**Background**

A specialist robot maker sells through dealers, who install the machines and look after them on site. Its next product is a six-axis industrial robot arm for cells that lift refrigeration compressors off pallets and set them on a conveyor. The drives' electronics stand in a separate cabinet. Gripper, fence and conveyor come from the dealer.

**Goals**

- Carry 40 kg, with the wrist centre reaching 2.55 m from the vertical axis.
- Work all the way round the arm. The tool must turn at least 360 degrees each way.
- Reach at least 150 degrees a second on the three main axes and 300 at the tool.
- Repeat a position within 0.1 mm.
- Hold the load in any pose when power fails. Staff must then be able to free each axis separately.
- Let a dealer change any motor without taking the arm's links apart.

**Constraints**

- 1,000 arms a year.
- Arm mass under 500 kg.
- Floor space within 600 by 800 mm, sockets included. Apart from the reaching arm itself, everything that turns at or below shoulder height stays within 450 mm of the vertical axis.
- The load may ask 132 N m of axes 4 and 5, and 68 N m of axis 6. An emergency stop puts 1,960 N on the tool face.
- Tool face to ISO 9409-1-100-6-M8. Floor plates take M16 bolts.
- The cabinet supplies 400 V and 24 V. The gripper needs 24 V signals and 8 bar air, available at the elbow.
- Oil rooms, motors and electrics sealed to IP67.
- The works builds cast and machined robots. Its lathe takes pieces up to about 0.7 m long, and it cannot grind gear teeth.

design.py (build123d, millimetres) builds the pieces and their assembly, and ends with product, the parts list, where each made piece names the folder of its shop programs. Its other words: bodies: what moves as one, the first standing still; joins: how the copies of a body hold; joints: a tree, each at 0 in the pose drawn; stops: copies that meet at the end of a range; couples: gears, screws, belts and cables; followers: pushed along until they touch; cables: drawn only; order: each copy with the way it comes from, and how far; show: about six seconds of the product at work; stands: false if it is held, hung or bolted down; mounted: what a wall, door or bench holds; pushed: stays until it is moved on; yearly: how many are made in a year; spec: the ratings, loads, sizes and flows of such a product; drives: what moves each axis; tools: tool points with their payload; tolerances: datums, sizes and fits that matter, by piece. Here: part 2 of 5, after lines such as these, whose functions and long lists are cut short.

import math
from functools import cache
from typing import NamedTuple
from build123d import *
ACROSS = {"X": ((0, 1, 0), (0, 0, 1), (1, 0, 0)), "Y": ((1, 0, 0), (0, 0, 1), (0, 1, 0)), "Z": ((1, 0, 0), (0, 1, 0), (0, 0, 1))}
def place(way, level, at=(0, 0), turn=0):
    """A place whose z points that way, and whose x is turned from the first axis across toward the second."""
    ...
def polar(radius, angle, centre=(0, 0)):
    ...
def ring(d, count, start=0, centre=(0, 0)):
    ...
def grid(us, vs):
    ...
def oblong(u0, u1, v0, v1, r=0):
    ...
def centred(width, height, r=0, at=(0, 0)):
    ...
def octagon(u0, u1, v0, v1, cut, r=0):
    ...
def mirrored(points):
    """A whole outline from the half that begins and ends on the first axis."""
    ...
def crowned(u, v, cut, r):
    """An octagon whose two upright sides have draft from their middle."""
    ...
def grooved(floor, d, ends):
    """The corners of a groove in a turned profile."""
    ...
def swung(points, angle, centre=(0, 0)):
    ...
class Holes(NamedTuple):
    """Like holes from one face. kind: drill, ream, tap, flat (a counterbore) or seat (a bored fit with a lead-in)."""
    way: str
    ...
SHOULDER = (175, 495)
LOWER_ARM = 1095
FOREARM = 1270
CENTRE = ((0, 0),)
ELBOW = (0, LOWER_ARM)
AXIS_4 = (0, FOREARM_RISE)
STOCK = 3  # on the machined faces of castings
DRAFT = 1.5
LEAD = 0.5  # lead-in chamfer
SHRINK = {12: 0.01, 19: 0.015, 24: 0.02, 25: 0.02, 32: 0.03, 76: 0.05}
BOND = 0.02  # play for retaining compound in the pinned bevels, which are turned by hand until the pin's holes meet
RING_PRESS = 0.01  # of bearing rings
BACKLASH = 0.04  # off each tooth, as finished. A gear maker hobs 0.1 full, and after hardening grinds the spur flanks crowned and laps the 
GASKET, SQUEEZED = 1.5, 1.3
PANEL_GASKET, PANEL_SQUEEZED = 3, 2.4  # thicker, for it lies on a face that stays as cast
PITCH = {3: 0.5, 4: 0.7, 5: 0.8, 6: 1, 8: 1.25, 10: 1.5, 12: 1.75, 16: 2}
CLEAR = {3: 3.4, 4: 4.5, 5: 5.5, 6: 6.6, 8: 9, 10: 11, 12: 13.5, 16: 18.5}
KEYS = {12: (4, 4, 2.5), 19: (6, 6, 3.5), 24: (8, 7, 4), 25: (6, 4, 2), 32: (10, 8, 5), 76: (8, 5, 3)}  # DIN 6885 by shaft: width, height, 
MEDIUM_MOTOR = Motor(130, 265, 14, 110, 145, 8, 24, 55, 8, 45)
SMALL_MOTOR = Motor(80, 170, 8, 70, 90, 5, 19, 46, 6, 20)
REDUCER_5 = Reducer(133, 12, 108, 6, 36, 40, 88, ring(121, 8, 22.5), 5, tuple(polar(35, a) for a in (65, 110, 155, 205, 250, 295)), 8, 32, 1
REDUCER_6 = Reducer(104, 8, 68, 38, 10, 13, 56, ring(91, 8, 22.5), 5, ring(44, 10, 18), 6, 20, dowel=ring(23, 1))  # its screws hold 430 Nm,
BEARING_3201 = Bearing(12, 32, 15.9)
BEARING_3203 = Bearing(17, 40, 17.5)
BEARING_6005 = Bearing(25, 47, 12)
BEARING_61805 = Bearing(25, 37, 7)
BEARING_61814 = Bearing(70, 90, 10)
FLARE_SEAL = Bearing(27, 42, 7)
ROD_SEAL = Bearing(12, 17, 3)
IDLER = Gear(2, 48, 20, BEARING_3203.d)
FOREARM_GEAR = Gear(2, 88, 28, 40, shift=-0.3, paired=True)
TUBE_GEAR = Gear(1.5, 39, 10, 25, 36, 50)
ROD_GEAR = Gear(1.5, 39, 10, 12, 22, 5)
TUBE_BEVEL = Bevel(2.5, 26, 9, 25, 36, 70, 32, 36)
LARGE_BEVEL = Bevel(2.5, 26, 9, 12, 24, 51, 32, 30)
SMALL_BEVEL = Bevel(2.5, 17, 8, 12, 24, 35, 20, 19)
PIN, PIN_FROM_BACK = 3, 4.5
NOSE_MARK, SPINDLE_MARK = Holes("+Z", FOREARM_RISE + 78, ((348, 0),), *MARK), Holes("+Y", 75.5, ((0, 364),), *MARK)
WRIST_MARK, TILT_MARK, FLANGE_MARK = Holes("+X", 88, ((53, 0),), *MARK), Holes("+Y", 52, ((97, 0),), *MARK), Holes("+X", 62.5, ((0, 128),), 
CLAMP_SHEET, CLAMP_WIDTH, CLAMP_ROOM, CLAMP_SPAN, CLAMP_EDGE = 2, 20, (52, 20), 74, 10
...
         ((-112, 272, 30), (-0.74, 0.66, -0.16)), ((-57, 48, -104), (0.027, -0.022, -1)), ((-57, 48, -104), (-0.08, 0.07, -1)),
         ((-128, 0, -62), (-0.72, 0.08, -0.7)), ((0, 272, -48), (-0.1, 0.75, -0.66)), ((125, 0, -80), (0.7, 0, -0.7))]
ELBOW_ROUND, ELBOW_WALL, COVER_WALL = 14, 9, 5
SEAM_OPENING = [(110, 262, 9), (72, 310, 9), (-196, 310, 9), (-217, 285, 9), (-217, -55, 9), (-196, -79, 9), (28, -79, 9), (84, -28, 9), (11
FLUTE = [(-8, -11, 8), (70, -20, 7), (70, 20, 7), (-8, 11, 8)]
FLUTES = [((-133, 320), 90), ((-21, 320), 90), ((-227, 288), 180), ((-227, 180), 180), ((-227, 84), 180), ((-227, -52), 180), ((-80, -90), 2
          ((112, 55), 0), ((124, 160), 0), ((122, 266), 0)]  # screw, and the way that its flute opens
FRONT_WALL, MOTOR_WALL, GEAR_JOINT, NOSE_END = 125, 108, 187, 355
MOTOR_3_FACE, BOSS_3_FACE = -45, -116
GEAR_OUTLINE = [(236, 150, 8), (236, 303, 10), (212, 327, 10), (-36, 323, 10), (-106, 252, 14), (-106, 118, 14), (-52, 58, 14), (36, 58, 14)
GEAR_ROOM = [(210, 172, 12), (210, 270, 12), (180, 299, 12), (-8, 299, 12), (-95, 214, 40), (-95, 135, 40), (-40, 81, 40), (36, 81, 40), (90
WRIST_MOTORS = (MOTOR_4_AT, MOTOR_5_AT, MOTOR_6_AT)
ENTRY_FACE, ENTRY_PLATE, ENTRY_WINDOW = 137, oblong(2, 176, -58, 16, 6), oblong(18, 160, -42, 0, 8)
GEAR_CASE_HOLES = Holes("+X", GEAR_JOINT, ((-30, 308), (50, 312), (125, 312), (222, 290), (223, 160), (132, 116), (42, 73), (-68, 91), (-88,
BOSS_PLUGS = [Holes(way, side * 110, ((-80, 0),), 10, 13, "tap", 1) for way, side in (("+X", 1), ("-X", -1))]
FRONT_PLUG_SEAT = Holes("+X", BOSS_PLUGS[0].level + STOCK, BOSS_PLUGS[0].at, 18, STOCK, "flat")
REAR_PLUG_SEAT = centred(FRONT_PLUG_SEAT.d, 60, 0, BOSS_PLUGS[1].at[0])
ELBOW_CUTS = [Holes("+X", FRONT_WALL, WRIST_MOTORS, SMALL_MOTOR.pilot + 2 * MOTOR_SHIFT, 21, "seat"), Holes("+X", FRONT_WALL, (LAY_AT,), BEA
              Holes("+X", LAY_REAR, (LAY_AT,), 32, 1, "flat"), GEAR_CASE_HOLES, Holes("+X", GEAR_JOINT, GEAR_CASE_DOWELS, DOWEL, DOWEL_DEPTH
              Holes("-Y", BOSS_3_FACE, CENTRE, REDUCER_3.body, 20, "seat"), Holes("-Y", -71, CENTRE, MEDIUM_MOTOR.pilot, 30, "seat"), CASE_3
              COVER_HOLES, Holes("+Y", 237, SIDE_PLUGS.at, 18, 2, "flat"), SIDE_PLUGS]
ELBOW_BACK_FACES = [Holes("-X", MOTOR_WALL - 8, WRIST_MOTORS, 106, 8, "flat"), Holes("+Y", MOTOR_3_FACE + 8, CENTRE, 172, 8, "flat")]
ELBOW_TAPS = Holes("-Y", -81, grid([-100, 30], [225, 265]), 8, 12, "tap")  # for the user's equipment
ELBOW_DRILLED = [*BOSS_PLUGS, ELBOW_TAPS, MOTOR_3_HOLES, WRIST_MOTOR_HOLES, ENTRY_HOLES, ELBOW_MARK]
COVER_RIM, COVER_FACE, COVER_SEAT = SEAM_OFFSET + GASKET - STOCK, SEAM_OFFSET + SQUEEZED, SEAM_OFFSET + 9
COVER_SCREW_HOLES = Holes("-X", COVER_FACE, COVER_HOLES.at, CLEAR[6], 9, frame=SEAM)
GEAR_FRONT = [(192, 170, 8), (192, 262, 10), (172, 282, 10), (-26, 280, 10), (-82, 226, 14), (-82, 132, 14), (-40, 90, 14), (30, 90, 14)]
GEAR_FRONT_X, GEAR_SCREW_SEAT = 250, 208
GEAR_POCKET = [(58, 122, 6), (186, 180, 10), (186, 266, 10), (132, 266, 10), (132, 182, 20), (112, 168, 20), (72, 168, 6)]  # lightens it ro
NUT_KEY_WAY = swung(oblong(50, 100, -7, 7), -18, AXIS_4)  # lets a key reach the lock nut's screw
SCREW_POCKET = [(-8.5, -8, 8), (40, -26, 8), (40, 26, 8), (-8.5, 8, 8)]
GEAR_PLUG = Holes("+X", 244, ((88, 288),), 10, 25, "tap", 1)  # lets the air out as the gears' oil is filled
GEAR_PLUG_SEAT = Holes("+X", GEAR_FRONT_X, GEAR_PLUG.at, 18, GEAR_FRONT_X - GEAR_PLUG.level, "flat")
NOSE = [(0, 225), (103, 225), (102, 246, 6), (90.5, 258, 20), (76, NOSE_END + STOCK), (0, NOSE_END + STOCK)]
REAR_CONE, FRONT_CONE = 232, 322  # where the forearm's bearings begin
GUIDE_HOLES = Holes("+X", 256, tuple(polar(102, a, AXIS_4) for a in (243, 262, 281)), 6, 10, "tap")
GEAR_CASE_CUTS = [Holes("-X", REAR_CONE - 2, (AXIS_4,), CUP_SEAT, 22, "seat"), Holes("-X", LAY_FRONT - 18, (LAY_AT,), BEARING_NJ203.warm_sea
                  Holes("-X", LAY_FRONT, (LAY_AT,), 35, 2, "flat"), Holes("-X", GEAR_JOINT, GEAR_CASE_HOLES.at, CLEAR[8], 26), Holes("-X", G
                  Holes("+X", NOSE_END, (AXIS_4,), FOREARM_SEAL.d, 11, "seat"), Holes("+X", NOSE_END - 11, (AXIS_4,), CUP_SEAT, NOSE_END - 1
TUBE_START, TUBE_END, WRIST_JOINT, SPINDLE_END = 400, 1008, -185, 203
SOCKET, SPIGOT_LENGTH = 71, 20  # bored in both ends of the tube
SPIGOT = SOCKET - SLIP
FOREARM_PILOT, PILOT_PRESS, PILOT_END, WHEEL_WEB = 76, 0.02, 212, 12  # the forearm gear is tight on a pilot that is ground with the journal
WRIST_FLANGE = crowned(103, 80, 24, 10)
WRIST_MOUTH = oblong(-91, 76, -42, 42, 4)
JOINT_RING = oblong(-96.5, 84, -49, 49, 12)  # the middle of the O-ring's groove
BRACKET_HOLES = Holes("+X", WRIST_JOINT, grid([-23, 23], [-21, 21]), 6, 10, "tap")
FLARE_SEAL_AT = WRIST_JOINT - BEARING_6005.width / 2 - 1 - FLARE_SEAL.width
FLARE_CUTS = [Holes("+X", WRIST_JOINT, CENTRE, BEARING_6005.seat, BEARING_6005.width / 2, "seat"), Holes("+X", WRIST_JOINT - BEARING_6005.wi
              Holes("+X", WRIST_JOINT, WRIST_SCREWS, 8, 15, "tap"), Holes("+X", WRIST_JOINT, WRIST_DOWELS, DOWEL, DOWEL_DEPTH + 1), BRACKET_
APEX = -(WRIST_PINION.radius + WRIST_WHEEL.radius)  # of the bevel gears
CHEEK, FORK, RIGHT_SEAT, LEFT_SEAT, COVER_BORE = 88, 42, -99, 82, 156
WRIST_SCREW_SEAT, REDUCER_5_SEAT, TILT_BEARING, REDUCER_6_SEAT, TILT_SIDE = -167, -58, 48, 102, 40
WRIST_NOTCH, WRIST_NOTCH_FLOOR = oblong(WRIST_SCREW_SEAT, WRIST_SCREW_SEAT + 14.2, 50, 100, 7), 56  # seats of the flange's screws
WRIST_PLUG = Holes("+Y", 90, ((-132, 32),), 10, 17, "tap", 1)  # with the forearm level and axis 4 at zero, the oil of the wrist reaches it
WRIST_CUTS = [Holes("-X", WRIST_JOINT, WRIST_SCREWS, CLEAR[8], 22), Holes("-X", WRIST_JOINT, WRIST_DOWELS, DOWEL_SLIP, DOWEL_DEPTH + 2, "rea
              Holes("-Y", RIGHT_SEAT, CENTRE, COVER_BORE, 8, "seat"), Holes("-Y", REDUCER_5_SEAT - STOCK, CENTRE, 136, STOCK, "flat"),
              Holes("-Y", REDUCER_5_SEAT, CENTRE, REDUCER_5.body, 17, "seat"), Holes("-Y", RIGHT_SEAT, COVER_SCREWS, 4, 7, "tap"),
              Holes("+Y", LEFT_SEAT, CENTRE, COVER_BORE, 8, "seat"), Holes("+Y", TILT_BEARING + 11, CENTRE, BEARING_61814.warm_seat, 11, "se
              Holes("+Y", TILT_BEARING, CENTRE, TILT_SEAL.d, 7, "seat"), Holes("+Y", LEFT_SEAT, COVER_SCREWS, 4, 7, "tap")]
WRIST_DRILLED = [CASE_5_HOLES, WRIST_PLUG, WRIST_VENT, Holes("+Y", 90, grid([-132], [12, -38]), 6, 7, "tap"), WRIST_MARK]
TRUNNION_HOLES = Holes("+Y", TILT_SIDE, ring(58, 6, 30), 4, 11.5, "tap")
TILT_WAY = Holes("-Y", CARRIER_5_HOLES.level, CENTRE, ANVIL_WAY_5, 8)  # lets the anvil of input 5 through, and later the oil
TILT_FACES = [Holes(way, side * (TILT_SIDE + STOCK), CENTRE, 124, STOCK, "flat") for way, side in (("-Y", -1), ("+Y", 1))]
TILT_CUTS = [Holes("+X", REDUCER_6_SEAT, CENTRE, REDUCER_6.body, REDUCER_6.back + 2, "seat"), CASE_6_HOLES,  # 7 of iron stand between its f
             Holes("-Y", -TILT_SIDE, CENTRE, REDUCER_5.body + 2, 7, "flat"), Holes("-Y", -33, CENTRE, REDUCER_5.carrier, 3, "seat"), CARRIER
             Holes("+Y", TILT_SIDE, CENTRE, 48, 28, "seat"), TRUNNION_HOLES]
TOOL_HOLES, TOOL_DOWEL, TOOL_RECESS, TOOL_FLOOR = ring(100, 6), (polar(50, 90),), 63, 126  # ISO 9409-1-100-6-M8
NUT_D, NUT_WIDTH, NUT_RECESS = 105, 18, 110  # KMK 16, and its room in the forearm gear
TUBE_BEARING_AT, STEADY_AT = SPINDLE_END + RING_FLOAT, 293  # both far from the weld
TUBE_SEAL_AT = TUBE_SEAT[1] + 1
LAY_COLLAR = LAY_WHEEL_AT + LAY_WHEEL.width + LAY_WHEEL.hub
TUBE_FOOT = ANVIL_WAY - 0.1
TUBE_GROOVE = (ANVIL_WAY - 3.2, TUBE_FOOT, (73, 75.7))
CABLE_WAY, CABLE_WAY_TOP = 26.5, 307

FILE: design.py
CABLE_TUBE = [(CABLE_WAY + 1, 66), (TUBE_FOOT / 2 - LEAD, 66), (TUBE_FOOT / 2, 67), *grooved(*TUBE_GROOVE), (TUBE_FOOT / 2, 82), (30.05, 88), (30.05, CABLE_WAY_TOP - 2), (29.5, CABLE_WAY_TOP),
              (CABLE_WAY + 1, CABLE_WAY_TOP), (CABLE_WAY, CABLE_WAY_TOP - 1), (CABLE_WAY, 67)]
# What runs up axis 1: its lane and height under the reducer, and its place in the tube
RISING = {"arm signal": ((-28, 36), (-16, -6)), "arm power": ((-17, 26), (-3, -6)), "air": ((-7, 14), (8, -16)), "user": ((-1, 30), (16, -13)),
          "power 1": ((12, 35), (-14, 5)), "power 2": ((22, 27), (1, 8)), "signal 2": ((24, 53), (9, 16)), "signal 1": ((25, 46), (17, 11))}
# The harness seal shuts the connector box where the lines lie still; water that runs down axis 1 leaves by the bottom plate
DRAIN_HOSE, SEAL_ROW, SEAL_DEPTH, WEEP_HOLE = 8, BOX_CLAMP_HOLES.level + CLAMP_ROOM[1] / 2 - BOX_EXIT_AT[1], 14, (CENTRE, 10)
SEAL_HOLES = {name: (d, y + lane) for (_, y), lines in zip(BOX_CLAMPS, LINERS.values()) for name, (d, lane) in lines.items()} | {"drain": (DRAIN_HOSE, 86)}
# An open lining in each mouth of the tube: the plugs pass through it, and the cables slide and twist in it. Its rounded lip covers the frame's rim
TUBE_GROMMET = [(CABLE_WAY - 1.7, -20), (CABLE_WAY - 0.4, -20), (CABLE_WAY + 0.8, -17), (CABLE_WAY + 1.1, 0), (36, 0), (35, 5, 3), (CABLE_WAY - 1.5, 5, 5), (CABLE_WAY - 2, 0)]
# The idler's axle screws into the boss, and its shoulder clamps the bearing's inner ring on it
IDLER_SHOULDER, IDLER_JOURNAL, AXLE_D, AXLE_TOP = IDLER_SEAT + BEARING_3203.width, BEARING_3203.bore - 0.01, AXLE_HOLE.d - 0.03, TURRET_TOP - LEAD
AXLE_TIP, AXLE_RELIEF, AXLE_GROOVE = IDLER_SEAT - 16, (7.7, AXLE_TAP.d, (IDLER_SEAT - 2.5, IDLER_SEAT + 0.5)), (18.8, AXLE_D, (287, 289.7))
AXLE_SOCKET, AXLE_KEY_FLOOR = Holes("+Z", AXLE_TOP, CENTRE, 8, 10), AXLE_TOP - 8
IDLER_AXLE = [(0, AXLE_TIP), (4, AXLE_TIP), (AXLE_TAP.d / 2, AXLE_TIP + 1), *grooved(*AXLE_RELIEF)[:3], (7.5, IDLER_SEAT + 0.5), (IDLER_JOURNAL / 2, IDLER_SEAT + 1.5), (IDLER_JOURNAL / 2, IDLER_SHOULDER),
              (10.7, IDLER_SHOULDER), (AXLE_D / 2, IDLER_SHOULDER + 1), *grooved(*AXLE_GROOVE), (AXLE_D / 2, AXLE_TOP - LEAD), (10.5, AXLE_TOP), (0, AXLE_TOP)]
STOP_PIN = [(0, 152), (STOP_PIN_D / 2 - 1, 152), (STOP_PIN_D / 2, 153), (STOP_PIN_D / 2, STOP_PIVOT + 7), (8, STOP_PIVOT + 14), (0, STOP_PIVOT + 14)]
STOP_PIN_EYE = PIVOT_HOLE._replace(level=STOP_PIN_D / 2, depth=STOP_PIN_D + 1)
COLLAR = (SMALL_BEVEL.back + BEARING_3201.width, 56)
WRIST_SHAFT = [(0, 19), (5.5, 19), (6, 19.5), *grooved(17, 12, COLLAR), (6, 71.5), (5.5, 72), (0, 72)]
END_WASHERS = {MEDIUM_MOTOR: (9, 28, 3), SMALL_MOTOR: (6.6, 22, 2)}  # ISO 7094
WRIST_SHAFT_KEY, WRIST_GEARS, RIGHT_SHIFT = 64, 72, LARGE_BEVEL.back - SMALL_BEVEL.back
STUB_INPUTS = {REDUCER_5: -2, REDUCER_6: SMALL_BEVEL.back - REDUCER_6_SEAT}  # the shoulders that their gears stop on
SNAP_RING, SNAP_RING_D = (2.06, 3.18), 36.7  # ISO 464 for a bearing of 32: the ring's faces from the bearing's end, and its outside
SHIM = 0.5  # the shim under each wrist bearing's snap ring is picked to set its bevel's contact
SHIM_SEAT = SMALL_BEVEL.back + SNAP_RING[1] + SHIM
TRUNNION = [(19, 33), (23.5, 33), (23.98, 33.5), (23.98, TILT_SIDE), (34.5, TILT_SIDE), (BEARING_61814.journal / 2, TILT_SIDE + LEAD), (BEARING_61814.journal / 2, TILT_BEARING + 10),
            (37.5, TILT_BEARING + 10), (37.5, 60), (BEARING_3201.seat / 2, 60), (BEARING_3201.seat / 2, SHIM_SEAT), (19, SHIM_SEAT)]
TRUNNION_CUTS = [Holes("+Z", 60, TRUNNION_HOLES.at, 7.5, 5, "flat"), Holes("+Z", 55, TRUNNION_HOLES.at, CLEAR[4], 16)]
END_PLAY, BUSH_FLANGE = 0.1, 1
DRIVE_TUBE = (144, FOREARM + APEX - TUBE_BEVEL.floor)
DRIVE_ROD = (DRIVE_TUBE[0] - BUSH_FLANGE - END_PLAY - ROD_GEAR.width - ROD_GEAR.hub, FOREARM + APEX - SMALL_BEVEL.floor)
DRIVE_ROD_PROFILE = [(0, DRIVE_ROD[0]), (5.6, DRIVE_ROD[0]), (6, DRIVE_ROD[0] + 1.5), (6, DRIVE_ROD[1] - 1.5), (5.6, DRIVE_ROD[1]), (0, DRIVE_ROD[1])]
TUBE_KEYS, ROD_KEY, LAY_KEY = (DRIVE_TUBE[0] + 14, DRIVE_TUBE[1] - 14), DRIVE_ROD[0] + 8, LAY_COLLAR - 13
TUBE_STOCK, TUBE_JOURNAL, BUSH_LENGTH = (28, 16), TUBE_GEAR.bore, 12
TUBE_WAIST = (24.6, TUBE_JOURNAL, (TUBE_SEAL_AT + 10, STEADY_AT - 3))
TUBE_STEPS = (STEADY_AT + BEARING_61805.width, FOREARM + FLARE_SEAL_AT - 3, FOREARM + WRIST_JOINT - BEARING_6005.width / 2)  # where the body, the front seal's land and the front journal begin
BUSH_SEAT = BUSH_LENGTH + 0.5 + ROD_SEAL.width
STEADY_JOURNAL = BEARING_61805.journal  # it alone holds the steady bearing, against the shoulder
TUBE_RELIEFS = [(23, d, ends) for d, ends in ((STEADY_JOURNAL, (TUBE_STEPS[0] - 2, TUBE_STEPS[0])), (TUBE_JOURNAL, (TUBE_STEPS[2], TUBE_STEPS[2] + 2)))]
DRIVE_TUBE_ENDS = [[(TUBE_JOURNAL / 2 - 0.4, DRIVE_TUBE[0]), (TUBE_JOURNAL / 2, DRIVE_TUBE[0] + 1.5), *grooved(*TUBE_WAIST)[:3], (STEADY_JOURNAL / 2, TUBE_WAIST[2][1]),
                    *grooved(*TUBE_RELIEFS[0])[:3], (TUBE_STOCK[0] / 2, TUBE_STEPS[0])],
                   [*grooved(FLARE_SEAL.bore, TUBE_STOCK[0], TUBE_STEPS[1:])[:3], *grooved(*TUBE_RELIEFS[1])[1:], (TUBE_JOURNAL / 2, DRIVE_TUBE[1] - 1.5), (TUBE_JOURNAL / 2 - 0.4, DRIVE_TUBE[1])]]
DRIVE_TUBE_PROFILE = [*DRIVE_TUBE_ENDS[0], *DRIVE_TUBE_ENDS[1], (ROD_SEAL.d / 2 + LEAD, DRIVE_TUBE[1]), (TUBE_STOCK[1] / 2, DRIVE_TUBE[1] - 1),
                      (TUBE_STOCK[1] / 2, DRIVE_TUBE[0] + 1), (ROD_SEAL.d / 2 + LEAD, DRIVE_TUBE[0])]
BUSH_SEATS = [Holes(way, end, CENTRE, ROD_SEAL.d, BUSH_SEAT, "ream") for way, end in zip(("-Z", "+Z"), DRIVE_TUBE)]
BUSH_PORT = Holes("+Y", TUBE_STOCK[0] / 2, ((0, sum(DRIVE_TUBE) / 2),), 3, 8)  # the middle bush slides in on a gauged mandrel, and gets its retaining compound through this hole
FLANGED_BUSH = [(6.02, LEAD - BUSH_LENGTH), (6.5, -BUSH_LENGTH), (8, -BUSH_LENGTH), (8.5, LEAD - BUSH_LENGTH), (8.5, 0), (11, 0), (11, BUSH_FLANGE), (6.5, BUSH_FLANGE), (6.02, BUSH_FLANGE - LEAD)]
MIDDLE_BUSH = [(6.02, -6), (7.7, -8), (7.98, -8), (7.98, 8), (7.7, 8), (6.02, 6)]
KEY_LENGTH = {12: 10, 24: 18, 25: 20}
BRACKET = [(WRIST_JOINT, -69), (APEX + 22, -69), (APEX + 22, -SHIM_SEAT - RIGHT_SHIFT), (WRIST_JOINT + 12, -SHIM_SEAT - RIGHT_SHIFT, 7.5), (WRIST_JOINT + 12, SHIM_SEAT, 7.5), (APEX + 22, SHIM_SEAT),
           (APEX + 22, 53), (WRIST_JOINT, 53)]
BRACKET_HEIGHT = 56
KEEPER, KEEPER_SHEET = [(-19, -28, 8), (12, -28, 2), (12, -13.5, 2), (-13.5, -13.5, 13), (-13.5, 13.5, 13), (12, 13.5, 2), (12, 28, 2), (-19, 28, 8)], 3  # clamps snap ring and shim to the bracket's leg
KEEPER_TAPS = Holes("+Z", KEEPER_SHEET, grid([-9], [-22.5, 22.5]), 4, KEEPER_SHEET + 2, "tap")
KEEPER_HOLES = [Holes(way, level, swung(KEEPER_TAPS.at, 0, (APEX, 0)), CLEAR[4], 17) for way, level in (("+Y", 53), ("-Y", -69))]
BRACKET_CUTS = [Holes("-X", WRIST_JOINT, CENTRE, 41, 13, "flat"), Holes("-X", WRIST_JOINT, CENTRE, BEARING_6005.warm_seat, BEARING_6005.width / 2, "seat"), Holes("-X", WRIST_JOINT, BRACKET_HOLES.at, CLEAR[6], 13),
                *[Holes(leg.way, leg.level, ((APEX, 0),), BEARING_3201.warm_seat, 18, "seat") for leg in KEEPER_HOLES]]

# ---- Plates, boards and plugs
PANEL_BACK, LID_UNDER, ENTRY_BACK = BOX_REAR - PANEL_SQUEEZED, BOX_TOP + SQUEEZED, ENTRY_FACE + SQUEEZED
POWER_AT, SIGNAL_AT, USER_AT, AIR_AT, DRAIN_AT = (-45, 66), (36, 66), (78, 66), (84, 122), (57, 46)
POWER_HOLES = grid([-51.5, 51.5], [-16, 16])  # bulkhead housing of size 16 B
POWER_SCREWS, POWER_FLANGE, FITTING_GROOVE = swung(POWER_HOLES, 0, POWER_AT), centred(113, 43, 4), 1.2
BRAKE_BOARD, BRAKE_BOARD_AT, BUTTONS = (124, 44), (-24, 122), grid(range(-50, 51, 20), [0])
MEASURING_BOARD, MEASURING_BOARD_AT, BATTERY_AT = (110, 130), (-308, -42), (-308, 72)
MEASURING_PLUGS = {"controller": (-40, -20), "battery": (0, -56), "axis 1": (42, -36), "axis 2": (42, -12), "arm": (42, 27)}
BRAKE_PLUG = (0, -14)
BOARD, STANDOFF, BUTTON_THREAD, BUTTON_BACK = 1.6, 12, 12, 16
BOARD_POST = Holes("+Z", 30, CENTRE, 3, 6, "tap")  # holds the brake board clear of the buttons and their leads
BATTERY, BATTERY_POST, BATTERY_POSTS, BATTERY_STRAP = 15, 20, ring(60, 2), centred(76, 30, 4)
STANDOFF_TAP, BATTERY_TAP = Holes("+Z", STANDOFF, CENTRE, 3, 6, "tap"), Holes("+Z", BATTERY_POST, CENTRE, 4, 8, "tap")
MEASURING_HOLES, BRAKE_HOLES = grid([-50, 50], [-56, 56]), grid([-40, 40], [-16, 16])
MEASURING_POSTS, BRAKE_POSTS = swung(MEASURING_HOLES, 0, MEASURING_BOARD_AT), swung(BRAKE_HOLES, 0, BRAKE_BOARD_AT)
GLANDS, ARM_USER_AT, ARM_AIR_AT = grid([31, 60, 89], [-21]), (118, -21), (147, -21)
GLAND_THREAD, BOOT_D, BOOT_LENGTH = 12, 26, 30  # behind its gland, each trunk parts in a boot into the leads of four motors
BOOT_END = ENTRY_BACK - BOOT_LENGTH
EARTH_TAP, PANEL_EARTH, LID_EARTH, ENTRY_EARTH = Holes("+Z", 16, CENTRE, 6, 11, "tap"), (-95, 122), (-290, 108), (133, -34)
BOTTOM_PLATE, BOTTOM_OPENING = 380, 346
LID_GASKET = oblong(-389, -226, -136, 136, 6)
BUTTONS_AT, POWER_WINDOW = swung(BUTTONS, 0, BRAKE_BOARD_AT), centred(82, 36, 3, POWER_AT)
STRAP_HOLES = (tuple((-55 - 3 * k, 74 - 11 * k) for k in range(4)), 6)
FLANGE_CAP, CAP_HOLE = TOOL_RECESS - 0.6, Holes("+Z", 3, CENTRE, CLEAR[3], 4)
THROUGH = SHEET + 3
PANEL_TAPS = [Holes("+Z", SHEET, (SIGNAL_AT, USER_AT), 20, THROUGH, "tap", 1.5), Holes("+Z", SHEET, (AIR_AT,), 16, THROUGH, "tap", 1.5),
              Holes("+Z", SHEET, POWER_SCREWS, 4, THROUGH, "tap"), Holes("+Z", SHEET, BUTTONS_AT, BUTTON_THREAD, THROUGH, "tap", 1), Holes("+Z", SHEET, (DRAIN_AT,), 10, THROUGH, "tap", 1)]
ENTRY_TAPS = [Holes("+Z", SHEET, (*GLANDS, ARM_USER_AT), 20, THROUGH, "tap", 1.5), Holes("+Z", SHEET, (ARM_AIR_AT,), 16, THROUGH, "tap", 1.5)]


# ---- Features. Each adds to, or cuts from, the part that is being built
CUT = Mode.SUBTRACT


def outline(points):
    """A face inside these corners."""
    corners, ends = [Vector(*p[:2]) for p in points], []
    for k, (p, corner) in enumerate(zip(points, corners)):
        if len(p) < 3 or not p[2]:
            ends.append([corner])
            continue
        a, b = (corners[k - 1] - corner).normalized(), (corners[(k + 1) % len(corners)] - corner).normalized()
        half = math.radians(a.get_angle(b)) / 2
        ends.append([corner + a * p[2] / math.tan(half), corner + (a + b).normalized() * (p[2] / math.sin(half) - p[2]), corner + b * p[2] / math.tan(half)])
    edges = []
    for here, there in zip(ends, ends[1:] + ends[:1]):
        edges += [Edge.make_three_point_arc(*here)] if len(here) == 3 else []
        edges += [Edge.make_line(here[-1], there[0])] if here[-1] != there[0] else []
    return Face(Wire(edges))


def inset(points, by):
    """The corners of the outline that lies so far inside this one."""
    corners, out = [Vector(*p[:2]) for p in points], []
    up = Vector(0, 0, math.copysign(1, sum(corners[k - 1].cross(c).Z for k, c in enumerate(corners))))
    for k, (p, corner) in enumerate(zip(points, corners)):
        a, b = up.cross((corner - corners[k - 1]).normalized()), up.cross((corners[(k + 1) % len(corners)] - corner).normalized())
        moved = corner + (a + b) * by / (1 + a.dot(b))
        out.append((moved.X, moved.Y, max(p[2] - by * math.copysign(1, a.cross(b).dot(up)), 2) if len(p) > 2 and p[2] else 0))
    return out


def sketch(points, axis, level):
    return place("-Y" if axis == "Y" else "+" + axis, level) * outline(points)


def prism(points, axis, start, end, mode=Mode.ADD):
    return extrude(sketch(points, axis, start), end - start, dir=ACROSS[axis][2], mode=mode)


def lofted(axis, sections, mode=Mode.ADD):
    return loft([sketch(points, axis, level) for level, points in sections], ruled=True, mode=mode)


def drafted(points, axis, parting, *ends, draft=DRAFT, mode=Mode.ADD):
    """A prism that narrows from the parting toward each end."""
    return lofted(axis, sorted((level, inset(points, abs(level - parting) * math.tan(math.radians(draft)))) for level in (parting, *ends)), mode)


def turned(profile, axis="Z", at=(0, 0), mode=Mode.ADD):
    where = place("+" + axis, 0, at, 200)
    return revolve(where * (Plane.XZ * outline(profile)), Axis(where.position, ACROSS[axis][2]), mode=mode)


def sleeve(bore, d, start, end, lead=0):
    """The profile of a ring, or of a pin if it has no bore."""
    if not lead:
        return oblong(bore / 2, d / 2, start, end)
    corners = octagon(bore / 2, d / 2, start, end, lead)
    return corners if bore else [(0, start), *corners[1:5], (0, end)]


def tap_drill(holes):
    """Diameter and depth of the drill that goes before a tap or a reamer."""
    if holes.kind == "ream":
        return round(holes.d) - (0.1 if holes.d < 5 else 0.2 if holes.d < 13 else 0.5), holes.depth + 1
    pitch = holes.pitch or PITCH[holes.d]
    return round(holes.d - pitch + 0.01, 1), holes.depth + 3 * pitch


def bore(*patterns):
    tools = []
    for holes in patterns:
        r, depth = holes.d / 2, holes.depth
        side = [(r + LEAD, 0), (r, -LEAD), (r, -depth)] if holes.kind == "seat" else [(r, 0), (r, -depth)]
        if holes.kind in ("tap", "ream"):
            d, depth = tap_drill(holes)
            side += [(d / 2, -holes.depth), (d / 2, -depth)]
        point = 0 if holes.kind in ("flat", "seat") else 0.6 * side[-1][0]
        tool = turned([(0, 0), *side, (0, -depth - point)], mode=Mode.PRIVATE)
        tools += [at * tool.solid() for at in holes.places()]
    add(tools, mode=CUT)


def back_up(*patterns):
    """Bosses inside a casting, which keep these tapped holes blind."""
    for holes in patterns:
        depth = tap_drill(holes)[1] + 8
        boss = turned([(0, -6), (holes.d / 2 + 7, -6), (holes.d / 2 + 6, -depth, 3), (0, -depth)], mode=Mode.PRIVATE)
        add([at * boss.solid() for at in holes.places()])


def cone_head(d):
    """Radius and height of an ISO 10642 head."""
    return 1.12 * d, 0.62 * d


def faceted(facets, wall=0):
    """The body inside these facets, with all edges rounded; with a wall, the room in it."""
    with BuildPart() as body:
        Box(1000, 1000, 1000)
        for point, facing in facets:
            split(bisect_by=Plane(point, z_dir=facing).offset(-ELBOW_ROUND), keep=Keep.BOTTOM)
        offset(amount=ELBOW_ROUND - wall, kind=Kind.ARC)
    return body.part


# ---- Castings: the blank as it is poured, then the piece as it is machined
@cache
def base_casting():
    with BuildPart() as foot:
        drafted(FOOT, "Z", BASE_FOOT, -STOCK, FOOT_TOP + 2)
        for side in (1, -1):
            lofted("Z", [(30, [(165, side * 49, 3), (266, side * 48, 3), (266, side * 61, 3), (165, side * 70, 3)]), (122, oblong(160, 180, side * 53, side * 66, 3))])
    with BuildPart() as rib:
        drafted(oblong(150, 189, -12, 12, 3), "Z", 112, RIB_TOP, draft=3)
    with BuildPart() as base:
        turned(BASE_SKIRT)
        add([Rot(0, 0, angle) * foot.part for angle in FEET])
        lofted("Z", [(32, [(186, -66, 4), (265, -60.5, 4), (265, -47, 4), (186, -47, 4)]), (172, oblong(206, 236, -62, -51, 4))])  # carries the mark of axis 1
        add([Rot(0, 0, angle) * rib.part for angle in RIBS])
        drafted(BOX, "Z", BASE_FOOT, BOX_TOP + STOCK, draft=1.2)
        drafted(oblong(-240, -130, -112, 112), "Z", BASE_FOOT, 112)
        prism(PANEL, "X", BOX_REAR, -385)
        lofted("Z", STOP_LUG)
        turned(BASE_ROOM, mode=CUT)
        drafted(oblong(-377, -232, -130, 130, 4), "Z", 11, BOX_TOP - 18, draft=1.2, mode=CUT)
        prism(BOX_MOUTH, "Z", 100, BOX_TOP + 9, CUT)
        prism(BOX_WINDOW, "X", BOX_REAR - 9, -360, CUT)
        prism(centred(*BOX_EXIT, BOX_EXIT_AT), "X", -250, -150, CUT)
        prism(oblong(-101, 101, 11, 101, 10), "X", -250, BOX_EXIT_FACE, CUT)
        for at in EARTH_HOLE.at:
            turned([(0, 8), (11, 8), (9, EARTH_HOLE.level), (0, EARTH_HOLE.level)], at=at)
        drafted(BOX_RIB, "Z", 8, BOX_CLAMP_HOLES.level)
        for side in (1, -1):
            prism(oblong(-380, -303, side * 118, side * 133, 3), "Z", 8, BOX_NOTCH_TOP + 9)
            prism([(x, side * y, r) for x, y, r in BOX_NOTCH], "Z", 0, BOX_NOTCH_TOP, CUT)
            drafted([(x, side * y, r) for x, y, r in BOX_RECESS], "Z", BOX_RECESS_FLOOR, BOX_TOP + 9, draft=-DRAFT, mode=CUT)
    return base.part


def make_base():
    with BuildPart() as base:
        add(base_casting())
        split(bisect_by=Plane.XY)
        turned(sleeve(0, 330, BASE_TOP, BASE_TOP + STOCK), mode=CUT)
        prism(BOX, "Z", BOX_TOP, BOX_TOP + STOCK, CUT)
        bore(*BASE_CUTS, BOTTOM_SEAT, FOOT_SPOTS, *BASE_DRILLED)
    return base.part


@cache
def frame_casting():
    with BuildPart() as motor_boss:
        drafted(oblong(-260, -84, 218, TURRET_TOP + 5), "Y", 0, -80, 120, draft=1.2)
        prism([(-70, -74), (-240, -54, 26), (-245, 0), (-232, 106, 26), (-70, 108)], "Z", 200, 320, Mode.INTERSECT)
    with BuildPart() as deck:
        drafted(oblong(*DECK, 260, DECK_TOP, 6), "Y", 0, -152, 152)
        turned(sleeve(0, 302, 250, 320), mode=Mode.INTERSECT)
    with BuildPart() as lugs:
        drafted(REAR_LUG, "Y", 0, LUG_END)
        drafted(FRONT_LUG, "Y", 0, LUG_END)
        turned([(0, DRUM_FACE + 3), (180, DRUM_FACE + 3, 2), (183, LUG_END - 1), (0, LUG_END - 1)], "Y", SHOULDER, CUT)  # room of the lower arm's hub
    with BuildPart() as frame:
        turned(DRUM, "Y", SHOULDER)
        for angle in (0, 90):  # calibration notches
            drafted(swung(oblong(160, 190, -17, 17, 3), angle, SHOULDER), "Y", 22, 70, draft=-3, mode=CUT)
        turned(TURRET)
        lofted("Y", [(-68, inset(NECK, 8)), (-60, inset(NECK, 1.5)), (0, inset(NECK, 0)), (40, inset(NECK, 1)), (52, inset(NECK, 8))])
        add(motor_boss.part)
        turned([(0, 290), (56, 290), (52, 305), (0, 308)])  # collar of the cable way
        drafted([(135, 660), (215, 660), (198, 692, 6), (152, 692, 6)], "Y", 0, -42, 18)  # lug on the crown
        drafted(centred(22, 20, 9, (SHOULDER[0], 694)), "Y", 2, 20, draft=-3, mode=CUT)  # its scoop
        add(deck.part)
        drafted(oblong(-19, 19, 227, 274, 18), "Y", 140, 154, draft=3)  # boss of the oil plug
        drafted(EYE, "Y", 0, -12, 12, draft=5)
        drafted(EYE_HOLE, "Y", 0, -13, 13, draft=-5, mode=CUT)
        turned([(0, 0), (14, 0), (12, POST_HOLE.level, 2), (0, POST_HOLE.level)], "Y", POST_HOLE.at[0])
        drafted(centred(182, 182, 14, SHOULDER), "Y", 70, MOTOR_2_FACE + STOCK)
        drafted(oblong(130, STOP_FRONT, STOP_MOUTH - STOCK, 310, 5), "Y", 0, -42, 42, draft=1.2)  # boss of the stop pin
        drafted(FRONT_NOTCH, "Y", BUFFER_TOP + 3, DRUM_FACE - 5, draft=-DRAFT, mode=CUT)
        add(lugs.part)
        turned(DRUM_ROOM, "Y", SHOULDER, CUT)
        turned(TURRET_ROOM, mode=CUT)
        prism(NECK_ROOM, "Y", -52, 36, CUT)
        prism(swung(oblong(60, 226, -62, 62, 24), MOTOR_1_ANGLE), "Z", 231, 280, CUT)  # room for idler and pinion
        turned(sleeve(0, MOTOR_1_WAY, 270, 320), at=MOTOR_1_AT, mode=CUT)
        turned([(0, 208), (17, 208), (13, IDLER_SEAT + STOCK), (0, IDLER_SEAT + STOCK)], at=IDLER_AT)  # boss of the idler
        back_up(*DECK_HOLES, *TURRET_TAPS)
    return frame.part

def make_frame():
    with BuildPart() as frame:
        add(frame_casting())
        prism(oblong(-260, -70, -90, 120), "Z", TURRET_TOP, TURRET_TOP + 9, CUT)
        prism(centred(190, 190, 0, SHOULDER), "Y", MOTOR_2_FACE, MOTOR_2_FACE + STOCK, CUT)
        prism(STOP_FACE, "Z", STOP_MOUTH - 2 * STOCK, STOP_MOUTH, CUT)
        prism(STOP_POCKET, "Z", STOP_MOUTH, STOP_FLOOR, CUT)
        prism(NECK_SLOT, "Z", STOP_FLOOR, NECK_SLOT_FLOOR, CUT)
        bore(IDLER_FACE)
        sink, _ = cone_head(PIVOT_TAP.d)
        turned([(0, STOP_FRONT + 1), (sink + 1, STOP_FRONT + 1), (0, STOP_FRONT - sink)], "X", PIVOT_HOLE.at[0], CUT)
        bore(*FRAME_CUTS, *FRAME_DRILLED, PIVOT_HOLE)
    return frame.part


def arm_section(half, inner, outer):
    side = [(half - 40, inner, 16), (half - 1.2, inner - 24, 16), (half, ARM_PARTING), (half - 0.8, (outer + ARM_PARTING) / 2, 10), (half - 36, outer, 16)]
    return side + [(-p[0], *p[1:]) for p in reversed(side)]


@cache
def lower_arm_room():
    with BuildPart() as room:
        lofted("Z", [(z, inset(arm_section(*row), ARM_WALL)) for z, *row in ARM_ROWS[1:]])
        turned(sleeve(0, 312, -250, -50), "Y", mode=CUT)
        turned([(0, -50), (200, -50), (200, ARM_STEP - 10), (102, ARM_STEP - 10), (102, -250), (0, -250)], "Y", ELBOW, CUT)
        prism(oblong(-160, 160, 100, BUFFER_POCKET[2][1] + ARM_WALL), "Y", BUFFER_FLOOR - ARM_WALL - 2, -50, CUT)  # floor of the dampers' pockets
        for at in DAMPER_2_HOLES.at:
            turned(sleeve(0, 22, BUFFER_FLOOR - 24, BUFFER_FLOOR, 3), "Y", at, CUT)
        for z in WINDOWS:
            prism(centred(*WINDOW, (0, z)), "Y", ARM_PARTING, ARM_INNER + 1)
        for z in CABLE_WINDOWS:
            prism(centred(*WINDOW, (0, z)), "Y", ARM_OUTER - 1, ARM_PARTING)
    return max(room.solids(), key=lambda solid: solid.volume)


@cache
def lower_arm_skin():
    with BuildPart() as buttress:
        drafted([(-44, 183, 4), (44, 183, 4), (86, 240, 4), (66, 325), (-66, 325), (-86, 240, 4)], "Y", BUFFER_FLOOR, BUFFER_TOP + 1, draft=2)
        prism([(-110, 170), (BUFFER_TOP, 170), (BUFFER_TOP, 250, 20), (-96, 322), (-110, 322)], "X", -100, 100, Mode.INTERSECT)
    with BuildPart() as arm:
        lofted("Z", [(z, arm_section(*row)) for z, *row in ARM_ROWS])
        turned([(0, -80), (192, -80), (188, ARM_STEP, 6), (0, ARM_STEP)], "Y", ELBOW, CUT)
        turned(HUB_2, "Y")
        turned(HUB_3, "Y", ELBOW)
        add(buttress.part)
        for side in (1, -1):
            drafted([(side * x, *rest) for x, *rest in BUFFER_POCKET], "Y", BUFFER_FLOOR, BUFFER_TOP + 2, draft=-1.2, mode=CUT)
        for at in DAMPER_3_HOLES.at:
            drafted(centred(48, 46, 5, at), "Y", -156, DAMPER_3_HOLES.level)
        drafted(oblong(-55, 55, LOWER_ARM - 146, LOWER_ARM - 118, 5), "Y", -156, -106, draft=1.2)  # backs the upper dampers
        drafted(oblong(105, PAD_HOLE.level, 372, 428, 2), "Y", ARM_PARTING, ARM_PARTING - 25, ARM_PARTING + 25, draft=1.2)  # seat of the pad
        drafted(oblong(128, 140, 192, 206, 2), "Y", -140, -100, draft=-2, mode=CUT)  # step in the front edge
        for at in ARM_TAPS.at:
            turned([(0, ARM_OUTER + 4), (11, ARM_OUTER + 4), (9, ARM_TAPS.level, 1), (0, ARM_TAPS.level)], "Y", at)
        for z in CLAMPS:
            drafted(centred(CLAMP_SPAN + 26, LINER_LENGTH + 6, 6, (0, z)), "Y", -200, CLAMP_HOLES.level, draft=5)
        turned([(0, -196), (12, -196), (10, ARM_EARTH.level), (0, ARM_EARTH.level)], "Y", ARM_EARTH.at[0])
        turned([(0, -220), (146, -220), (142, -103, 10), (68, -103), (66, -86), (68, -60), (0, -60)], "Y", mode=CUT)
        turned([(0, -220), (90, -220), (88, -176, 8), (42, -176), (40, -166), (0, -166)], "Y", ELBOW, CUT)
    return arm.part


def make_lower_arm():
    with BuildPart() as arm:
        add(lower_arm_skin())
        add(lower_arm_room(), mode=CUT)
        turned(sleeve(0, 330, HUB_2_FACE, HUB_2_FACE + STOCK), "Y", mode=CUT)
        turned(sleeve(0, 190, HUB_3_FACE, HUB_3_FACE + STOCK), "Y", ELBOW, CUT)
        bore(*ARM_CUTS, DRAIN_SPOTS, *ARM_DRILLED, ARM_SUNK)
    return arm.part


@cache
def elbow_skin(wall=0):
    with BuildPart() as skin:
        add(faceted(HOOD, wall))
        add(faceted(BELLY, wall))
    return skin.part


def seam_rim(start, end):
    """What lies round the opening between housing and cover."""
    with BuildPart() as rim:
        prism(centred(900, 900), "X", start, end)
        prism(SEAM_OPENING, "X", start, end, CUT)
    return SEAM * rim.part


@cache
def elbow_housing_casting():
    with BuildPart() as room:
        add(elbow_skin(ELBOW_WALL))
        split(bisect_by=Plane.YZ.offset(MOTOR_WALL - STOCK), keep=Keep.BOTTOM)
        add(seam_rim(SEAM_OFFSET - 20, SEAM_OFFSET + 9), mode=CUT)
        turned(sleeve(0, 176, -90, MOTOR_3_FACE + STOCK), "Y", mode=CUT)
        turned(sleeve(0, 216, -90, -60), "Y", mode=CUT)
    with BuildPart() as housing:
        add(elbow_skin())
        split(bisect_by=Plane(SEAM * place("-X", SEAM_OFFSET + STOCK)))
        prism([(286, 173), (36, 58), (-120, 58), (-120, 0), (286, 0)], "X", FRONT_WALL, 240, CUT)
        prism([(136, 104), (136, 270), (-88, 270), *GEAR_OUTLINE[4:]], "X", 116, 200)
        split(bisect_by=Plane.YZ.offset(GEAR_JOINT + STOCK), keep=Keep.BOTTOM)
        turned([(0, BOSS_3_FACE - STOCK), (111, BOSS_3_FACE - STOCK), (113, -58, 6), (96, -46), (0, -46)], "Y")
        prism(ELBOW_LUG, "Y", -130, -40)
        prism(swung(oblong(104, 170, -22, 22, 6), sum(ENDS_3) / 2 + 90), "Y", -104, -40)  # ties the lug to the boss
        prism(ENTRY_PLATE, "X", 115, ENTRY_FACE + STOCK)
        add(room.part, mode=CUT)
        drafted(oblong(100, 192, 82, 102, 9), "X", FRONT_WALL - 1, FRONT_WALL + 6, draft=30)  # rib under the gears
        for at in ELBOW_TAPS.at:
            turned(sleeve(0, 22, ELBOW_TAPS.level, ELBOW_TAPS.level + 24, 2), "Y", at)
        prism(GEAR_ROOM, "X", FRONT_WALL, 200, CUT)
        turned([(0, -130), (87, -130), (87, -98), (92, -97), (92, -71), (52, -71), (52, -30), (0, -30)], "Y", mode=CUT)  # room of reducer 3
        prism(centred(200, 18, 4), "Y", -90, -71, CUT)  # oil ways behind both plugs
        bore(Holes("+X", FRONT_WALL, WRIST_MOTORS, SMALL_MOTOR.pilot - 2 * STOCK, 25, "flat"))
        prism(ENTRY_WINDOW, "X", 95, 150, CUT)
    return housing.part


def make_elbow_housing():
    with BuildPart() as housing:
        add(elbow_housing_casting())
        split(bisect_by=Plane(SEAM * place("-X", SEAM_OFFSET)))
        split(bisect_by=Plane.YZ.offset(GEAR_JOINT), keep=Keep.BOTTOM)
        prism(inset(ENTRY_PLATE, -2), "X", ENTRY_FACE, ENTRY_FACE + STOCK, CUT)
        turned(sleeve(0, 230, BOSS_3_FACE - STOCK, BOSS_3_FACE), "Y", mode=CUT)
        prism(REAR_PLUG_SEAT, "X", BOSS_PLUGS[1].level - 2 * STOCK, BOSS_PLUGS[1].level, CUT)
        bore(*ELBOW_CUTS, *ELBOW_BACK_FACES, FRONT_PLUG_SEAT, *ELBOW_DRILLED)
    return housing.part


def flutes(wall, start):
    """The channels that lead to the cover's screws, or with a wall what they take of its inside."""
    with BuildPart() as channels:
        for at, way in FLUTES:
            drafted(swung(inset(FLUTE, -wall), way, at), "X", start, 330, draft=-1)
    return SEAM * channels.part


@cache
def elbow_cover_room():
    with BuildPart() as room:
        add(elbow_skin(COVER_WALL))
        split(bisect_by=Plane(SEAM * place("+X", COVER_RIM)))
        add(seam_rim(SEAM_OFFSET - 9, COVER_SEAT), mode=CUT)
        add(flutes(COVER_WALL, SEAM_OFFSET - 8), mode=CUT)
    return max(room.solids(), key=lambda solid: solid.volume)


@cache
def elbow_cover_skin():
    with BuildPart() as cover:
        add(elbow_skin())
        split(bisect_by=Plane(SEAM * place("+X", COVER_RIM)))
        add(flutes(0, COVER_SEAT), mode=CUT)
    return cover.part


def make_elbow_cover():
    with BuildPart() as cover:
        add(elbow_cover_skin())
        add(elbow_cover_room(), mode=CUT)
        split(bisect_by=Plane(SEAM * place("+X", COVER_FACE)))
        bore(COVER_SCREW_HOLES)
    return cover.part


@cache
def gear_case_casting():
    with BuildPart() as case:
        lofted("X", [(GEAR_JOINT - STOCK, GEAR_OUTLINE), (222, inset(GEAR_OUTLINE, 1)), (GEAR_FRONT_X, GEAR_FRONT)])
        turned(NOSE, "X", AXIS_4)
        for at in GUIDE_HOLES.at:
            turned([(0, 222), (9, 222), (7.5, GUIDE_HOLES.level), (0, GUIDE_HOLES.level)], "X", at)
        turned([(0, 225), (15, 225), (13, GEAR_PLUG.level + STOCK, 2), (0, GEAR_PLUG.level + STOCK)], "X", GEAR_PLUG.at[0])
        for at, way in zip(GEAR_CASE_HOLES.at, (100, 90, 90, 30, -30, -65, -70, 222, 150)):  # screw pockets
            drafted(swung(SCREW_POCKET, way, at), "X", GEAR_SCREW_SEAT, 300, draft=-2, mode=CUT)
        lofted("X", [(180, GEAR_ROOM), (218, GEAR_ROOM), (222, inset(GEAR_ROOM, 5))], CUT)
        lofted("X", [(221, GEAR_POCKET), (240, inset(GEAR_POCKET, 3))], CUT)
        drafted(NUT_KEY_WAY, "X", 220, 228, draft=5, mode=CUT)
        turned([(0, 200), (60, 200), (60, REAR_CONE - 2), (51, REAR_CONE - 2), (51, 259), (78, 263, 8), (70, 308, 8), (51, 314), (51, 370), (0, 370)], "X", AXIS_4, CUT)
    return case.part


def make_gear_case():
    with BuildPart() as case:
        add(gear_case_casting())
        prism(centred(900, 900), "X", GEAR_JOINT, NOSE_END, Mode.INTERSECT)
        bore(*GEAR_CASE_CUTS, GEAR_PLUG_SEAT, GEAR_PLUG, GUIDE_HOLES, NOSE_MARK)
    return case.part


@cache
def forearm_flare_casting():
    end = TUBE_END - FOREARM
    with BuildPart() as flare:
        lofted("X", [(WRIST_JOINT + STOCK, WRIST_FLANGE), (-208, inset(WRIST_FLANGE, 0.8)), (-230, crowned(72, 60, 28, 24)), (-246, crowned(45, 45, 26, 40))])
        turned([(0, -240), (46, -240), (41.5, -252, 20), (41, end - STOCK), (39.5, end - STOCK), (39, end - SPIGOT_LENGTH - STOCK), (0, end - SPIGOT_LENGTH - STOCK)], "X")
        lofted("X", [(-203, octagon(-84, 84, -62, 62, 40, 10)), (-209, octagon(-82, 82, -62, 62, 40, 10)), (-234, octagon(-36, 36, -34, 34, 20, 10))], CUT)
        turned([(0, -170), (19, -170), (19, -220), (27, -220), (27, -300), (0, -300)], "X", mode=CUT)
    return flare.part


def make_forearm_flare():
    """The flare is milled alone, with stock on its face and seats. Spindle, tube and flare are welded through the whole wall, the spigots as backing, stress-relieved and straightened.
    The journals are then ground, and with the forearm running on them this face and its seats.

    The forearm is three pieces, since the lathe doesn't take its whole length"""
    end = TUBE_END - FOREARM
    with BuildPart() as flare:
        add(forearm_flare_casting())
        prism(centred(300, 300), "X", end - SPIGOT_LENGTH, WRIST_JOINT, Mode.INTERSECT)
        r, tip = SPIGOT / 2, end - SPIGOT_LENGTH
        turned([(r - LEAD, tip), (r, tip + LEAD), (r, end), (50, end), (50, tip)], "X", mode=CUT)
        with BuildPart(mode=CUT):
            prism(inset(JOINT_RING, -1.7), "X", WRIST_JOINT - 2, WRIST_JOINT)
            prism(inset(JOINT_RING, 1.7), "X", WRIST_JOINT - 2, WRIST_JOINT, CUT)
        bore(*FLARE_CUTS)
    return flare.part


@cache
def wrist_housing_casting():
    with BuildPart() as pad:
        prism(mirrored([(-117.5, 0), (-119, 50, 12), (-145, 50, 12), (-146.5, 0)]), "Y", 77, 100)
        drafted(oblong(-160, -100, 60, WRIST_PLUG.level + 2.5), "Z", 0, -60, 60, mode=Mode.INTERSECT)
    with BuildPart() as flange:
        prism(WRIST_FLANGE, "X", -200, -150)
        drafted(oblong(WRIST_JOINT - STOCK, WRIST_SCREW_SEAT + STOCK, -120, 120), "Z", 0, -90, 90, draft=1.2, mode=Mode.INTERSECT)
    with BuildPart() as wrist:
        lofted("X", [(-170, mirrored([(86, 0), (84.5, 47, 5), (54, 54, 5), (-54, 54, 5), (-99.5, 47, 5), (-101, 0)])),
                     (-20, mirrored([(81.5, 0), (79.5, 60, 5), (58, 80, 5), (-62, 80, 5), (-96.5, 56, 5), (-98.5, 0)]))])
        for side in (1, -1):
            prism([(-50, side * 44, 6), (50, side * 44, 6), (55, side * 100), (-55, side * 100)], "X", -175, 0, CUT)
            lofted("Z", [(side * 40, oblong(-176, APEX + 2, -54, 54, 4)), (side * 79, oblong(-176, -158, -52, 52, 4))])
        add(flange.part)
        for side, seat in ((-1, RIGHT_SEAT), (1, LEFT_SEAT)):
            turned([(0, seat + side * STOCK), (76, seat + side * STOCK), (CHEEK, seat + side * 2), (CHEEK, side * FORK, 5), (0, side * FORK)], "Y")
        with BuildPart(mode=CUT):  # the fork's gap
            prism(oblong(APEX, 0, -60, 60), "Y", -FORK, FORK)
            turned(sleeve(0, 87, -FORK, FORK), "Y", (APEX, 0), CUT)
        add(pad.part)
        drafted(oblong(-120, -90, 78, 87.5), "Z", 0, -20, 32, draft=1.2)  # ribs before and behind the pad
        drafted(oblong(-168, -144, 78, 89), "Z", 0, -42, 13, draft=1.2)
        for side in (1, -1):  # notches in the left cheek
            drafted(oblong(79, 95, 50, 62, 2), "Z", side * 22, side * 60, draft=-3, mode=CUT)
        prism(WRIST_MOUTH, "X", -200, -135, CUT)
        prism([(-140, -38), (APEX + 38, -38, 37), (APEX + 38, 38, 37), (-140, 38)], "Y", -80, 70, CUT)
        for start, end in ((-91, -60), (59, 76)):  # rooms of the pinions
            prism([(-140, -42), (APEX + 42, -42, 41), (APEX + 42, 42, 41), (-140, 42)], "Y", start, end, CUT)
        turned([(0, -110), (76, -110), (76, REDUCER_5_SEAT - STOCK, 4), (51, REDUCER_5_SEAT - STOCK), (51, 0), (37, 0), (37, TILT_BEARING + 11), (76, TILT_BEARING + 11, 2), (76, 100), (0, 100)], "Y", mode=CUT)
    return wrist.part


def make_wrist_housing():
    with BuildPart() as wrist:
        add(wrist_housing_casting())
        split(bisect_by=Plane.YZ.offset(WRIST_JOINT))
        bore(Holes("-Y", RIGHT_SEAT - STOCK, CENTRE, 2 * CHEEK + 2, STOCK, "flat"), Holes("+Y", LEFT_SEAT + STOCK, CENTRE, 2 * CHEEK + 2, STOCK, "flat"))
        prism(oblong(-150, -110, -50, 50), "Y", WRIST_PLUG.level, WRIST_PLUG.level + STOCK, CUT)
        for side, end in grid([1, -1], [1, -1]):
            prism([(x, end * z, r) for x, z, r in WRIST_NOTCH], "Y", side * WRIST_NOTCH_FLOOR, side * 110, CUT)
        bore(*WRIST_CUTS, *WRIST_DRILLED)
    return wrist.part


@cache
def tilt_body_casting():
    with BuildPart() as tilt:
        turned([(0, -50), (61, -50), (61, -25), (50, -18, 6), (50, 50), (0, 50)], "Y")
        drafted(centred(140, 2 * (TILT_SIDE + STOCK)), "Z", 0, -70, 70, draft=1.2, mode=Mode.INTERSECT)
        turned([(0, 0), (39.5, 0), (39.5, 89.5), (52, 90.5, 2), (52, REDUCER_6_SEAT + 1.8), (30, REDUCER_6_SEAT + STOCK), (0, REDUCER_6_SEAT + STOCK)], "X")
        turned([(0, -26), (25, -26, 18), (25, 58), (31, 64), (31, 120), (0, 120)], "X", mode=CUT)  # room of the bevel gears
    return tilt.part


def make_tilt_body():
    with BuildPart() as tilt:
        add(tilt_body_casting())
        split(bisect_by=Plane.YZ.offset(REDUCER_6_SEAT), keep=Keep.BOTTOM)
        bore(*TILT_FACES)
        bore(*TILT_CUTS, TILT_WAY, TILT_MARK)
    return tilt.part


# ---- Gears
def flank_angle(gear_module, teeth, shift, radius, backlash=BACKLASH):
    """Half the angle that a 20 degree involute tooth takes at this radius, in degrees."""
    involute, pressure = lambda a: math.tan(a) - a, math.radians(20)
    base = gear_module * teeth / 2 * math.cos(pressure)
    at_pitch = (math.pi / 2 + 2 * shift * math.tan(pressure) - backlash / gear_module) / teeth
    return math.degrees(at_pitch + involute(pressure) - involute(math.acos(min(base / radius, 1))))


def cut_teeth(gear, start=0):
    """A tooth stands on +x."""
    root = gear.tip - 2.25 * gear.module
    low, high = max(root, gear.radius * math.cos(math.radians(20))), gear.tip + 0.1
    gaps = []
    for k in range(gear.teeth):
        flanks = [[polar(r, 360 * (k + n) / gear.teeth + side * flank_angle(gear.module, gear.teeth, gear.shift, r, gear.backlash)) for r in (root, low, 0.55 * low + 0.45 * high, high)] for n, side in ((0, 1), (1, -1))]
        edges = [Edge.make_three_point_arc(*flank[1:]) for flank in flanks] + [Edge.make_line(*flank[:2]) for flank in flanks if low > root]
        edges += [Edge.make_line(flanks[0][0], flanks[1][0]), Edge.make_three_point_arc(flanks[0][3], polar(high, 360 * (k + 0.5) / gear.teeth), flanks[1][3])]
        gaps.append(Pos(0, 0, start) * Face(Wire(edges)))
    extrude(gaps, gear.width, dir=(0, 0, 1), mode=CUT)


def keyway_size(d):
    """Width of the hub's keyway, and its floor from the axis."""
    width, height, seat = KEYS[d]
    return width, d / 2 - seat + height + 0.2


def cut_keyway(d, start, end):
    width, floor = keyway_size(d)
    prism(oblong(0, floor, -width / 2, width / 2), "Z", start, end, CUT)


def key_at(d, middle, length, mode):
    """A round-ended key on +x of a shaft, or its seat."""
    width, height, seat = KEYS[d]
    with BuildSketch(Plane.YZ.offset(d / 2 - seat)) as shape:
        with Locations((0, middle)):
            SlotOverall(length, width, rotation=90)
    extrude(shape.sketch, height, mode=mode)


def pin_hole(z, d):
    return Holes("+Y", d / 2, ((0, z),), PIN, d + 1)


def gear_rim(gear):
    return [(gear.tip - 0.3, 0), (gear.tip, 0.3), (gear.tip, gear.width - 0.3), (gear.tip - 0.3, gear.width)]


def hub_bore(gear):
    if gear in (SMALL_BEVEL, LARGE_BEVEL):
        return gear.bore + BOND
    return gear.bore - (RING_PRESS if gear is IDLER else SHRINK[gear.bore])


def gear_profile(gear):
    r, end = hub_bore(gear) / 2, gear.width + gear.hub
    if gear is IDLER:
        lip = gear.width - BEARING_3203.width
        return [(r - 2.5, 0), *gear_rim(gear), (r + LEAD, end), (r, end - LEAD), (r, lip), (r - 2.5, lip)]
    hub = [(gear.hub_d / 2, gear.width), (gear.hub_d / 2, end - LEAD), (gear.hub_d / 2 - LEAD, end)] if gear.hub else []
    return [(r + LEAD, 0), *gear_rim(gear), *hub, (r + LEAD, end), (r, end - LEAD), (r, LEAD)]


def forearm_gear_profile():
    """A cup over the spindle's end, recessed for the lock nut."""
    r, pilot, floor = FOREARM_GEAR.bore / 2, FOREARM_PILOT / 2, WHEEL_WEB + PILOT_END - SPINDLE_END
    return [(r, 0), *gear_rim(FOREARM_GEAR), (NUT_RECESS / 2, FOREARM_GEAR.width), (NUT_RECESS / 2, floor), (pilot + LEAD, floor), (pilot, floor - LEAD), (pilot, WHEEL_WEB), (r, WHEEL_WEB)]


def spur_gear(gear, *holes, profile=None):
    with BuildPart() as wheel:
        turned(profile or gear_profile(gear))
        if gear.bore in KEYS:
            cut_keyway(gear.bore, 0, gear.width + gear.hub)
        if holes:
            bore(*holes)
        cut_teeth(gear)
    return wheel.part


def bevel_point(gear, height, inner=False):
    """Radius and z of the place so far above the pitch cone, at the teeth's outer or inner end."""
    radius = gear.module * gear.teeth / 2
    share = 1 - inner * gear.width / (radius * math.sqrt(2))
    return share * (radius + height / math.sqrt(2)), share * (height / math.sqrt(2) - radius)


def bevel_profile(gear):
    r, hub, heel, toe = hub_bore(gear) / 2, gear.hub_d / 2, bevel_point(gear, -2.4 * gear.module), bevel_point(gear, -2.2 * gear.module, True)
    return [(r + LEAD, -gear.back), (hub - LEAD, -gear.back), (hub, LEAD - gear.back), (hub, min(heel[1], -gear.floor - 6)), heel, bevel_point(gear, gear.module),
            bevel_point(gear, gear.module, True), toe, (gear.recess_d / 2, -gear.floor), (r, -gear.floor), (r, LEAD - gear.back)]


def bevel_flank(gear, height):
    """A place on the flank, at the outer end of the gap that lies on +x. The flank runs straight from there to the apex."""
    teeth = gear.teeth * math.sqrt(2)
    r, z = bevel_point(gear, height)
    return Vector(*polar(r, 180 / gear.teeth - math.sqrt(2) * flank_angle(gear.module, teeth, -0.02, gear.module * teeth / 2 + height)), z)


def bevel_gap(gear):
    """Root, middle and tip of that flank, on the plane that touches the back cone."""
    pitch = Vector(1, 0, -1) * gear.module * gear.teeth / 2
    return [p * pitch.dot(pitch) / p.dot(pitch) for p in (bevel_flank(gear, k * gear.module) for k in (-1.3, 0, 1.1))]
